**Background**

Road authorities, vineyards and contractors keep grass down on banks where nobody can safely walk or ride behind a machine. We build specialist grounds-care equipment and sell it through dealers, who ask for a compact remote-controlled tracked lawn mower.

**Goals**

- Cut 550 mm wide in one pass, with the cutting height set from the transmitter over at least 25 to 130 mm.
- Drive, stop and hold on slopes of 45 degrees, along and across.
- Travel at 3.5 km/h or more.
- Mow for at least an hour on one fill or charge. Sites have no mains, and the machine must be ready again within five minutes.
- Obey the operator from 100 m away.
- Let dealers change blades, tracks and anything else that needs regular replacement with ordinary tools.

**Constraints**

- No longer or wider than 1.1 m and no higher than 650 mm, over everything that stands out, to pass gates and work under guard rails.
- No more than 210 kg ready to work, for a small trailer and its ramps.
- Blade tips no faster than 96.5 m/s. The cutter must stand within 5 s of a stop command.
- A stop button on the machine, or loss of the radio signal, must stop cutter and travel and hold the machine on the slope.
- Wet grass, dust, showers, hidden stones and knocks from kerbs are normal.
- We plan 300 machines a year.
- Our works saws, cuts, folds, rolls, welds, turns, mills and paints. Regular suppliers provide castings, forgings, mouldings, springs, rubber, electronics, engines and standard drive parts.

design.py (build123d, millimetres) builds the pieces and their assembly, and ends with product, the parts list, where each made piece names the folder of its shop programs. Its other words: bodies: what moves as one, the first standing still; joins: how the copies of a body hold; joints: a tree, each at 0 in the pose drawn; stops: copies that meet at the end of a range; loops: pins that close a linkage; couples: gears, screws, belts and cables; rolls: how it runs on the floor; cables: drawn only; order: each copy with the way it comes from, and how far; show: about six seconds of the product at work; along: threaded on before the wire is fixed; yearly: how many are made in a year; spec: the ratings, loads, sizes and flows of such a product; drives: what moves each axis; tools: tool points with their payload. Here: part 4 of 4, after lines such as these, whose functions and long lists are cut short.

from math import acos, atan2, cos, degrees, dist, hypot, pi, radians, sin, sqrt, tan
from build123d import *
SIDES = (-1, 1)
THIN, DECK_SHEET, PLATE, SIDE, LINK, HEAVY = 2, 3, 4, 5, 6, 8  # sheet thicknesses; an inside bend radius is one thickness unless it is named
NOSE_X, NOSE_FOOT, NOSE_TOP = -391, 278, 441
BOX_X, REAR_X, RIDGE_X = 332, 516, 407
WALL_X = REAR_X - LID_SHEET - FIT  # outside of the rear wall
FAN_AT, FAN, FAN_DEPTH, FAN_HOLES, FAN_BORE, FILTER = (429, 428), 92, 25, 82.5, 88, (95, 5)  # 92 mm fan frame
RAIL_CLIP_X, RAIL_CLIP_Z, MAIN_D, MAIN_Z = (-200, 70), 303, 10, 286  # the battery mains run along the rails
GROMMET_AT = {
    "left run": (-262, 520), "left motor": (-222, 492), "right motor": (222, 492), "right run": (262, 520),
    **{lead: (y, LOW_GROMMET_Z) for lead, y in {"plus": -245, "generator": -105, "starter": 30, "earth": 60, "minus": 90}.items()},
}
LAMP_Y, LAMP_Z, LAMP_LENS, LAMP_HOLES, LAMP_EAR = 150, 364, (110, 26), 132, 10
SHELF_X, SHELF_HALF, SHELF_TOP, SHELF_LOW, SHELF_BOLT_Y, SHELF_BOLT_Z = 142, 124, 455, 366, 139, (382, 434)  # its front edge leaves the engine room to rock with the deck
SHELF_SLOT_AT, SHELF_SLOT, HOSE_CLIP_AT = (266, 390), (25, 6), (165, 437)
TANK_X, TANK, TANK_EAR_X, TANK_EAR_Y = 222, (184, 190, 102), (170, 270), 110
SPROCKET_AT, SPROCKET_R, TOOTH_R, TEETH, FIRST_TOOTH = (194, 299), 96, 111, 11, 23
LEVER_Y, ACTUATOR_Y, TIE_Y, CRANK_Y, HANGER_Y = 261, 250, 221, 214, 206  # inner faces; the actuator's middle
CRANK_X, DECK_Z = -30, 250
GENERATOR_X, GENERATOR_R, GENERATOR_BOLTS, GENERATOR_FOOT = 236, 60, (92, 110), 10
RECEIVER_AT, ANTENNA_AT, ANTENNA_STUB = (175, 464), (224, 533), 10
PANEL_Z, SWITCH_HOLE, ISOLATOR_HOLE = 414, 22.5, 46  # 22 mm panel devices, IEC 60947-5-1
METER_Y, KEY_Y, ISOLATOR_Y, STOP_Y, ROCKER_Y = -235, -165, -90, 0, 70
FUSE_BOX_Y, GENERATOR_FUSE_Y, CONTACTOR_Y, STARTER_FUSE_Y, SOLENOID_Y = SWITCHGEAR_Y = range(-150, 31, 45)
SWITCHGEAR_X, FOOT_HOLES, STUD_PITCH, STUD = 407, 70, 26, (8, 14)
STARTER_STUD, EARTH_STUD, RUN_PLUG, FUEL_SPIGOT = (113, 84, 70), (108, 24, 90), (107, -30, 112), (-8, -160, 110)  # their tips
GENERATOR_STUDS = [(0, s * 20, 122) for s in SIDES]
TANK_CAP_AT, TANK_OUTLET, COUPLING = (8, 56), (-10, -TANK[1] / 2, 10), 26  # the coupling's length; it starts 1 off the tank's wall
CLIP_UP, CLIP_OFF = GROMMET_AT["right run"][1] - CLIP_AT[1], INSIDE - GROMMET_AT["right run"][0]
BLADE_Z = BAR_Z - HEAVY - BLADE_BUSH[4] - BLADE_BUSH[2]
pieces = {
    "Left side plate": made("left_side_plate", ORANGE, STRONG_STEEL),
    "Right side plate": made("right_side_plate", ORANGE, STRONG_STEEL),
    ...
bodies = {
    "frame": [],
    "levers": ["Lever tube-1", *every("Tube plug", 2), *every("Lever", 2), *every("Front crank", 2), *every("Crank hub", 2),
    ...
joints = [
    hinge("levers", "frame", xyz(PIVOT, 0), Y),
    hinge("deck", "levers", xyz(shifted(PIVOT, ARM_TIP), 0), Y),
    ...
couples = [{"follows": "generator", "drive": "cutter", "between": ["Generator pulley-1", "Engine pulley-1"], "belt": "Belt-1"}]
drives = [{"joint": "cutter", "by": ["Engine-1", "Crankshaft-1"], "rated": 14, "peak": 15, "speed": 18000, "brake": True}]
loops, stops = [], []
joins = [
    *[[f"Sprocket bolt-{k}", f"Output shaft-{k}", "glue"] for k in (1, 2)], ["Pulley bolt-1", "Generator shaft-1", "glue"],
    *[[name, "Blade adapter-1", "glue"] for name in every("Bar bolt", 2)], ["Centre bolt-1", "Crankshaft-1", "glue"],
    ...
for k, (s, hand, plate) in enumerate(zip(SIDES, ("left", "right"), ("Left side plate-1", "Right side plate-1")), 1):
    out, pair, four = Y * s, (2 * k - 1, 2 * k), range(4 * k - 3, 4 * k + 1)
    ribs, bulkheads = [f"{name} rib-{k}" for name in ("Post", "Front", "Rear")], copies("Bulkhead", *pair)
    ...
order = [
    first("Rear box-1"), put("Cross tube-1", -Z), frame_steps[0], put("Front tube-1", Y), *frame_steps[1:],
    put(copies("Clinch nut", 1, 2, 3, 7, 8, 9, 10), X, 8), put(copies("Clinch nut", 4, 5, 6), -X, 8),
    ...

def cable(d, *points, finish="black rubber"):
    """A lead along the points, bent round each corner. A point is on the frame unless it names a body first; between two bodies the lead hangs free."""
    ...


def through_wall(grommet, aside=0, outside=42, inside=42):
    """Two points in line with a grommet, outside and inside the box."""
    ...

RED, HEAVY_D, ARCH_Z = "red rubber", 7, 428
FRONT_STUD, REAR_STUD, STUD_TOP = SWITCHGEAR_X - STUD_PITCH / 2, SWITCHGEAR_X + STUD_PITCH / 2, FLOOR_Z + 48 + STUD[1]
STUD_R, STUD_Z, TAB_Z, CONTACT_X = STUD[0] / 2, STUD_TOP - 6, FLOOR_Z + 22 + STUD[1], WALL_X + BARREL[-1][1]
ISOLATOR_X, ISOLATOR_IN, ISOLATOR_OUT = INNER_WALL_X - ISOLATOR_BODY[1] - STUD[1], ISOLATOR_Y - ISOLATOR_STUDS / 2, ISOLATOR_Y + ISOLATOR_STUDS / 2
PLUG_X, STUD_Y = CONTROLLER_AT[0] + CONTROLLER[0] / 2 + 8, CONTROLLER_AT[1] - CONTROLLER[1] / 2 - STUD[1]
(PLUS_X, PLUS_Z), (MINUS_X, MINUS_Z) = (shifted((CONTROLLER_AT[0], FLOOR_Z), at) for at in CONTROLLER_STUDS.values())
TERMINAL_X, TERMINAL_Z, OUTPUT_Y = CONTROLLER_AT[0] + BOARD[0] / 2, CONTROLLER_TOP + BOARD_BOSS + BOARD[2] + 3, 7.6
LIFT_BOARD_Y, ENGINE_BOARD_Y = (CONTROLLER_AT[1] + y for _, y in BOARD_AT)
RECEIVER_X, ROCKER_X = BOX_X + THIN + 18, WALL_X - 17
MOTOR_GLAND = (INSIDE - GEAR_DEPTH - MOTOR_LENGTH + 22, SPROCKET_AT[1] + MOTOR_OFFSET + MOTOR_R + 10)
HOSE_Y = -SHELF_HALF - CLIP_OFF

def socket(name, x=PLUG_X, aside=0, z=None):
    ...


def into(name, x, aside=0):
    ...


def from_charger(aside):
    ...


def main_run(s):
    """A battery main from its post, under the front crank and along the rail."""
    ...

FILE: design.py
def side_run(s):
    """An actuator's lead and a lamp's, along one side plate and into the box."""
    hand = ("left", "right")[s > 0]
    loop = [(f"{hand} actuator", x, s * ACTUATOR_Y, z) for x, z in ((-186, 434), (-178, 446), (-106, 440), (-66, 408))]
    return ((*loop, (42, s * 272, 410), (195, s * 268, 474), *through_wall(f"{hand} run", -2.6 * s)),
            ((NOSE_X + THIN + 22, s * LAMP_Y, LAMP_Z), (-353, s * LAMP_Y, LAMP_Z), (-356, s * 250, 342), (-340, s * 285, 341), (-80, s * 285, 341),
             (-45, s * 284, 400), (42, s * 280, 408), (195, s * 276, 472), *through_wall(f"{hand} run", 3.4 * s)))


def arch(grommet, aside, y, z=ARCH_Z):
    """Out of a low grommet and up into an arch over the generator. With the deck at its lowest the same length reaches down to it."""
    return *through_wall(grommet, aside, 32, 20)[::-1], ("deck", 252, y, z)


def on_engine(tip, back=0):
    return "deck", CRANK_X + tip[0] + back, tip[1], DECK_Z + DECK_SHEET + tip[2]


def on_generator(k, aside):
    x, y, z = GENERATOR_STUDS[k]
    return "deck", CRANK_X + GENERATOR_X + x + aside, y, DECK_Z + z + 8


(LEFT_RAM, LEFT_LAMP), (RIGHT_RAM, RIGHT_LAMP) = map(side_run, SIDES)

# Supply
#   24 V, 119 A rated and 185 A for seconds: two 12 V 20 Ah batteries with the 200 A fuse as their link -> 250 A isolator -> 200 A contactor
#     -> controller, in 25 mm2. Each drive takes 52 A rated, 85 A for seconds. Both mains run in conduit.
#   28 V, 54 A: generator -> 70 A fuse -> the isolator's battery stud, in 10 mm2. No switch parts it from the batteries, and all loads lie behind the switches.
#   24 V behind the isolator, by the fuse box: 10 A for the charging socket in the side plate, 5 A for the stop circuit.
#   24 V, 45 A for seconds, behind the contactor: 80 A fuse -> starter solenoid -> starter. It and the generator return by the engine's earth cable, 10 mm2.
#   24 V auxiliary, 15 A, fused in the controller: relay boards, fans, lamps through the light switch, hour meter.
#   5 V, 0.3 A: from each relay board's regulator, for its processor and the receiver.
# Loads
#   Left and right motor, brake and Hall sensors: the controller's two bridges and brake outputs, by one loom each (3 x 6 mm2 + 7 signal cores).
#   Both actuators, 3 A each, with their limit switches inside: the first relay board reverses them.
#   The second relay board: the starter solenoid's coil, and the run lead for the engine's ignition relay, low-oil switch and brake solenoid.
#   Stop: fuse box -> key switch -> the stop button's first contact -> the controller's stop input and the contactor's timer;
#     its second contact breaks the run lead.
#     The receiver's failsafe stops drives and engine when the signal is lost.
# One fan blows in and the other out. Leads to lamps, fans, meter, boards, solenoid and actuators have two cores in one sleeve.
# Ring terminals, plugs and the ties that relieve each lead on both sides of its grommet are left out
cables = [
    cable(MAIN_D, *main_run(-1), (250, -245, MAIN_Z), *through_wall("plus"), (374, -245, PANEL_Z), (398, ISOLATOR_IN, PANEL_Z), (ISOLATOR_X, ISOLATOR_IN, PANEL_Z)),
    cable(MAIN_D, *main_run(1), (290, 245, MAIN_Z), through_wall("minus")[0], (MINUS_X - STUD_R, GROMMET_AT["minus"][0], MINUS_Z)),
    cable(MAIN_D, (ISOLATOR_X, ISOLATOR_OUT, PANEL_Z - 2), (REAR_STUD + 2, CONTACTOR_Y, STUD_TOP), finish=RED),
    cable(MAIN_D, (FRONT_STUD, CONTACTOR_Y, STUD_TOP), (FRONT_STUD, CONTACTOR_Y, 402), (FRONT_STUD, 30, 402), (PLUS_X, 66, PLUS_Z), (PLUS_X, STUD_Y, PLUS_Z), finish=RED),
    cable(HEAVY_D, (FRONT_STUD, CONTACTOR_Y + STUD_R, STUD_Z), (FRONT_STUD, STARTER_FUSE_Y - STUD_R, STUD_Z), finish=RED),
    cable(HEAVY_D, (REAR_STUD, STARTER_FUSE_Y + STUD_R, STUD_Z), (REAR_STUD, SOLENOID_Y - STUD_R, STUD_Z), finish=RED),
    cable(HEAVY_D, (FRONT_STUD - STUD_R, SOLENOID_Y, STUD_Z), (372, SOLENOID_Y, STUD_Z), *arch("starter", 0, 50),
          ("deck", 175, STARTER_STUD[1], ARCH_Z), on_engine(STARTER_STUD, 40), on_engine(STARTER_STUD), finish=RED),
    cable(HEAVY_D, (FRONT_STUD - STUD_R, GENERATOR_FUSE_Y, STUD_Z), (372, GENERATOR_FUSE_Y, STUD_Z), *arch("generator", 0, -90),
          ("deck", 170, -90, ARCH_Z), on_generator(0, -50), on_generator(0, -STUD_R), finish=RED),
    cable(HEAVY_D, (REAR_STUD + STUD_R, GENERATOR_FUSE_Y, STUD_Z), (ISOLATOR_X + 7, ISOLATOR_IN, STUD_Z), (ISOLATOR_X + 7, ISOLATOR_IN, PANEL_Z - STUD_R), finish=RED),
    cable(HEAVY_D, (MINUS_X, STUD_Y, MINUS_Z), *through_wall("earth", -2.5, 32, MINUS_X - BOX_X)[::-1], ("deck", 255, 62, 410),
          ("deck", 180, 42, 410), on_engine(EARTH_STUD, 45), on_engine(EARTH_STUD)),
    cable(HEAVY_D, on_generator(1, -STUD_R), on_generator(1, -45), ("deck", 112, 6, 343), on_engine(EARTH_STUD)),
    cable(4, (TERMINAL_X, ENGINE_BOARD_Y - OUTPUT_Y, TERMINAL_Z), (454, ENGINE_BOARD_Y - OUTPUT_Y, TERMINAL_Z), (450, 200, 438), (446, 30, 438),
          (452, STOP_Y + 4, PANEL_Z + 4), (CONTACT_X, STOP_Y + 4, PANEL_Z + 4), finish=RED),  # run lead, to the stop button
    cable(4, (CONTACT_X, STOP_Y + 4, PANEL_Z - 4), (452, STOP_Y + 4, PANEL_Z - 4), (425, 10, 380), (352, 64, 376), *arch("earth", 4, 84, 396),
          ("deck", 215, 84, 396), ("deck", 130, RUN_PLUG[1], 402), on_engine(RUN_PLUG, 25), on_engine(RUN_PLUG)),  # and on to the engine
    cable(11, (SPROCKET_AT[0], -MOTOR_GLAND[0], MOTOR_GLAND[1]), (SPROCKET_AT[0], -MOTOR_GLAND[0], 484), *through_wall("left motor"), (410, -160, 505),
          (410, 60, 505), socket("left motor", 491, z=474), *into("left motor", 491)),
    cable(11, (SPROCKET_AT[0], *MOTOR_GLAND), (SPROCKET_AT[0], MOTOR_GLAND[0], 484), *through_wall("right motor"),
          socket("right motor", 491, z=480), *into("right motor", 491)),
    *[cable(6, *run, *way, (462, y, 480), (462, y, TERMINAL_Z), (TERMINAL_X, y, TERMINAL_Z)) for run, way, y in (
        (LEFT_RAM, [(385, -190, 535), (385, 100, 535)], LIFT_BOARD_Y - OUTPUT_Y), (RIGHT_RAM, [(425, 205, 520)], LIFT_BOARD_Y + OUTPUT_Y))],
    cable(4, *LEFT_LAMP, (440, -240, 500), (470, ROCKER_Y - 30, 470), (470, ROCKER_Y - 2, PANEL_Z), (ROCKER_X, ROCKER_Y - 2, PANEL_Z)),
    cable(4, *RIGHT_LAMP, (440, 250, 515), (472, 200, 505), (474, ROCKER_Y + 10, 500), (474, ROCKER_Y - 2, PANEL_Z), (ROCKER_X, ROCKER_Y - 2, PANEL_Z)),
    cable(4, *into("auxiliary", 472, 6)[::-1], (476, 100, 350), (478, ROCKER_Y + 2, PANEL_Z), (ROCKER_X, ROCKER_Y + 2, PANEL_Z), finish=RED),
    cable(4, *into("auxiliary", 468, -6)[::-1], (464, 90, 322), (462, METER_Y, 322), (462, METER_Y, PANEL_Z), (WALL_X - 34, METER_Y, PANEL_Z)),
    cable(4, *into("auxiliary", 473)[::-1], (468, 90, 314), (456, -250, 310), (445, -280, 345), (445, -280, FAN_AT[1] - FAN / 2)),
    cable(4, *into("fan", 470)[::-1], (470, 280, 345), (445, 280, 355), (445, 280, FAN_AT[1] - FAN / 2)),
    *[cable(4, *into("boards", 472, aside)[::-1], (472, y, TERMINAL_Z), (TERMINAL_X, y, TERMINAL_Z), finish=RED)
      for aside, y in ((-6, LIFT_BOARD_Y), (6, ENGINE_BOARD_Y))],
    cable(3, (RECEIVER_X, RECEIVER_AT[0], RECEIVER_AT[1] + 2), socket("radio", 480, z=RECEIVER_AT[1] + 2), *into("radio", 480)),

    *[cable(3, (RECEIVER_X, RECEIVER_AT[0] + s * 2, RECEIVER_AT[1] - 6), (366, RECEIVER_AT[0] + s * 2, RECEIVER_AT[1] - 6), (355, y, 436), (355, y, TERMINAL_Z))
      for s, y in zip(SIDES, (LIFT_BOARD_Y, ENGINE_BOARD_Y))],
    cable(3, (BOX_X + ANTENNA_STUB, *ANTENNA_AT), (364, *ANTENNA_AT), (368, RECEIVER_AT[0], RECEIVER_AT[1] + 8), (RECEIVER_X, RECEIVER_AT[0], RECEIVER_AT[1] + 8)),
    cable(4, (TERMINAL_X, ENGINE_BOARD_Y + OUTPUT_Y, TERMINAL_Z), (460, ENGINE_BOARD_Y + OUTPUT_Y, TERMINAL_Z), (452, 212, 452), (434, SOLENOID_Y + 14, 452),
          (446, SOLENOID_Y, 334), (SWITCHGEAR_X + 21, SOLENOID_Y, 334)),
    cable(5, (REAR_STUD + 2, CONTACTOR_Y - STUD_R, STUD_Z), (448, -78, 350), (446, -132, 346), (REAR_STUD + 2, FUSE_BOX_Y + STUD_R, TAB_Z - 4), finish=RED),
    cable(3, (FRONT_STUD, FUSE_BOX_Y, TAB_Z), (FRONT_STUD, FUSE_BOX_Y, 370), (450, KEY_Y - 4, PANEL_Z), (CONTACT_X, KEY_Y - 4, PANEL_Z), finish=RED),
    cable(3, (CONTACT_X, KEY_Y + 4, PANEL_Z), (455, KEY_Y + 4, PANEL_Z), (455, KEY_Y + 14, 455), (455, STOP_Y - 14, 455), (455, STOP_Y - 4, PANEL_Z + 4),
          (CONTACT_X, STOP_Y - 4, PANEL_Z + 4), finish=RED),
    cable(3, (CONTACT_X, STOP_Y - 4, PANEL_Z - 4), (455, STOP_Y - 4, PANEL_Z - 4), (450, CONTACTOR_Y + 8, 332), (SWITCHGEAR_X + 26, CONTACTOR_Y + 8, 332), finish=RED),
    cable(3, (CONTACT_X, STOP_Y, PANEL_Z - 7), (456, STOP_Y, PANEL_Z - 7), (462, 60, 346), (464, 150, 346), *into("radio", 466, -7), finish=RED),  # stop order to the controller
    cable(3, (SWITCHGEAR_X + 26, CONTACTOR_Y - 8, 318), (450, CONTACTOR_Y - 8, 318), (450, 75, 318), (MINUS_X + STUD_R, STUD_Y + 4, MINUS_Z)),
    cable(3, *from_charger(5), (396, -255, 485), (420, -200, 470), (SWITCHGEAR_X, FUSE_BOX_Y, 440), (SWITCHGEAR_X, FUSE_BOX_Y, TAB_Z), finish=RED),
    cable(3, *from_charger(-5), (362, -255, 485), (350, -220, 460), (350, 20, 440), (MINUS_X, STUD_Y + 4, 390), (MINUS_X, STUD_Y + 4, MINUS_Z + STUD_R)),
    cable(8, (TANK_X + TANK_OUTLET[0], TANK_OUTLET[1] - 1 - COUPLING, SHELF_TOP + TANK_OUTLET[2]), (TANK_X + TANK_OUTLET[0], HOSE_Y, HOSE_CLIP_AT[1] + CLIP_UP),
          (138, HOSE_Y, HOSE_CLIP_AT[1] + CLIP_UP), (125, -183, 430), (90, -183, 282), (35, -183, 282),
          on_engine(FUEL_SPIGOT, 30), on_engine(FUEL_SPIGOT)),  # fuel hose, with a sag that takes up the deck's travel
]

product = {
    "name": "Remote-controlled tracked lawn mower",
    "yearly": 300,
    "pieces": pieces,
    "bodies": bodies,
    "joins": joins,
    "joints": joints,
    "loops": loops,
    "stops": stops,
    "couples": couples,
    "drives": drives,
    # At the highest cut it tips at 59 degrees sideways, 51 with the box uphill and 50 with the nose uphill.
    "rolls": {"along": [-1, 0, 0], "wheels": [["left sprocket", "Sprocket-1"], ["right sprocket", "Sprocket-2"]]},
    "tools": [{"on": "Blade bar-1", "at": [CRANK_X, 0, DECK_Z + BLADE_Z], "payload_kg": 0}],
    "cables": cables,
    "order": order,
    "show": [
        {"move": {"left ram": -40, "cutter": 720}, "seconds": 1.5},
        {"move": {"roll": 500, "cutter": 2880}, "seconds": 3, "steady": True},
        {"move": {"left ram": 0, "cutter": 3600}, "seconds": 1.5},
    ],
    "spec": {
        "grams": 167000,
        "volts": 24,
        "loads": [{"joint": "left sprocket", "newton_metres": 130}, {"joint": "cutter", "newton_metres": 15}],
    },
}
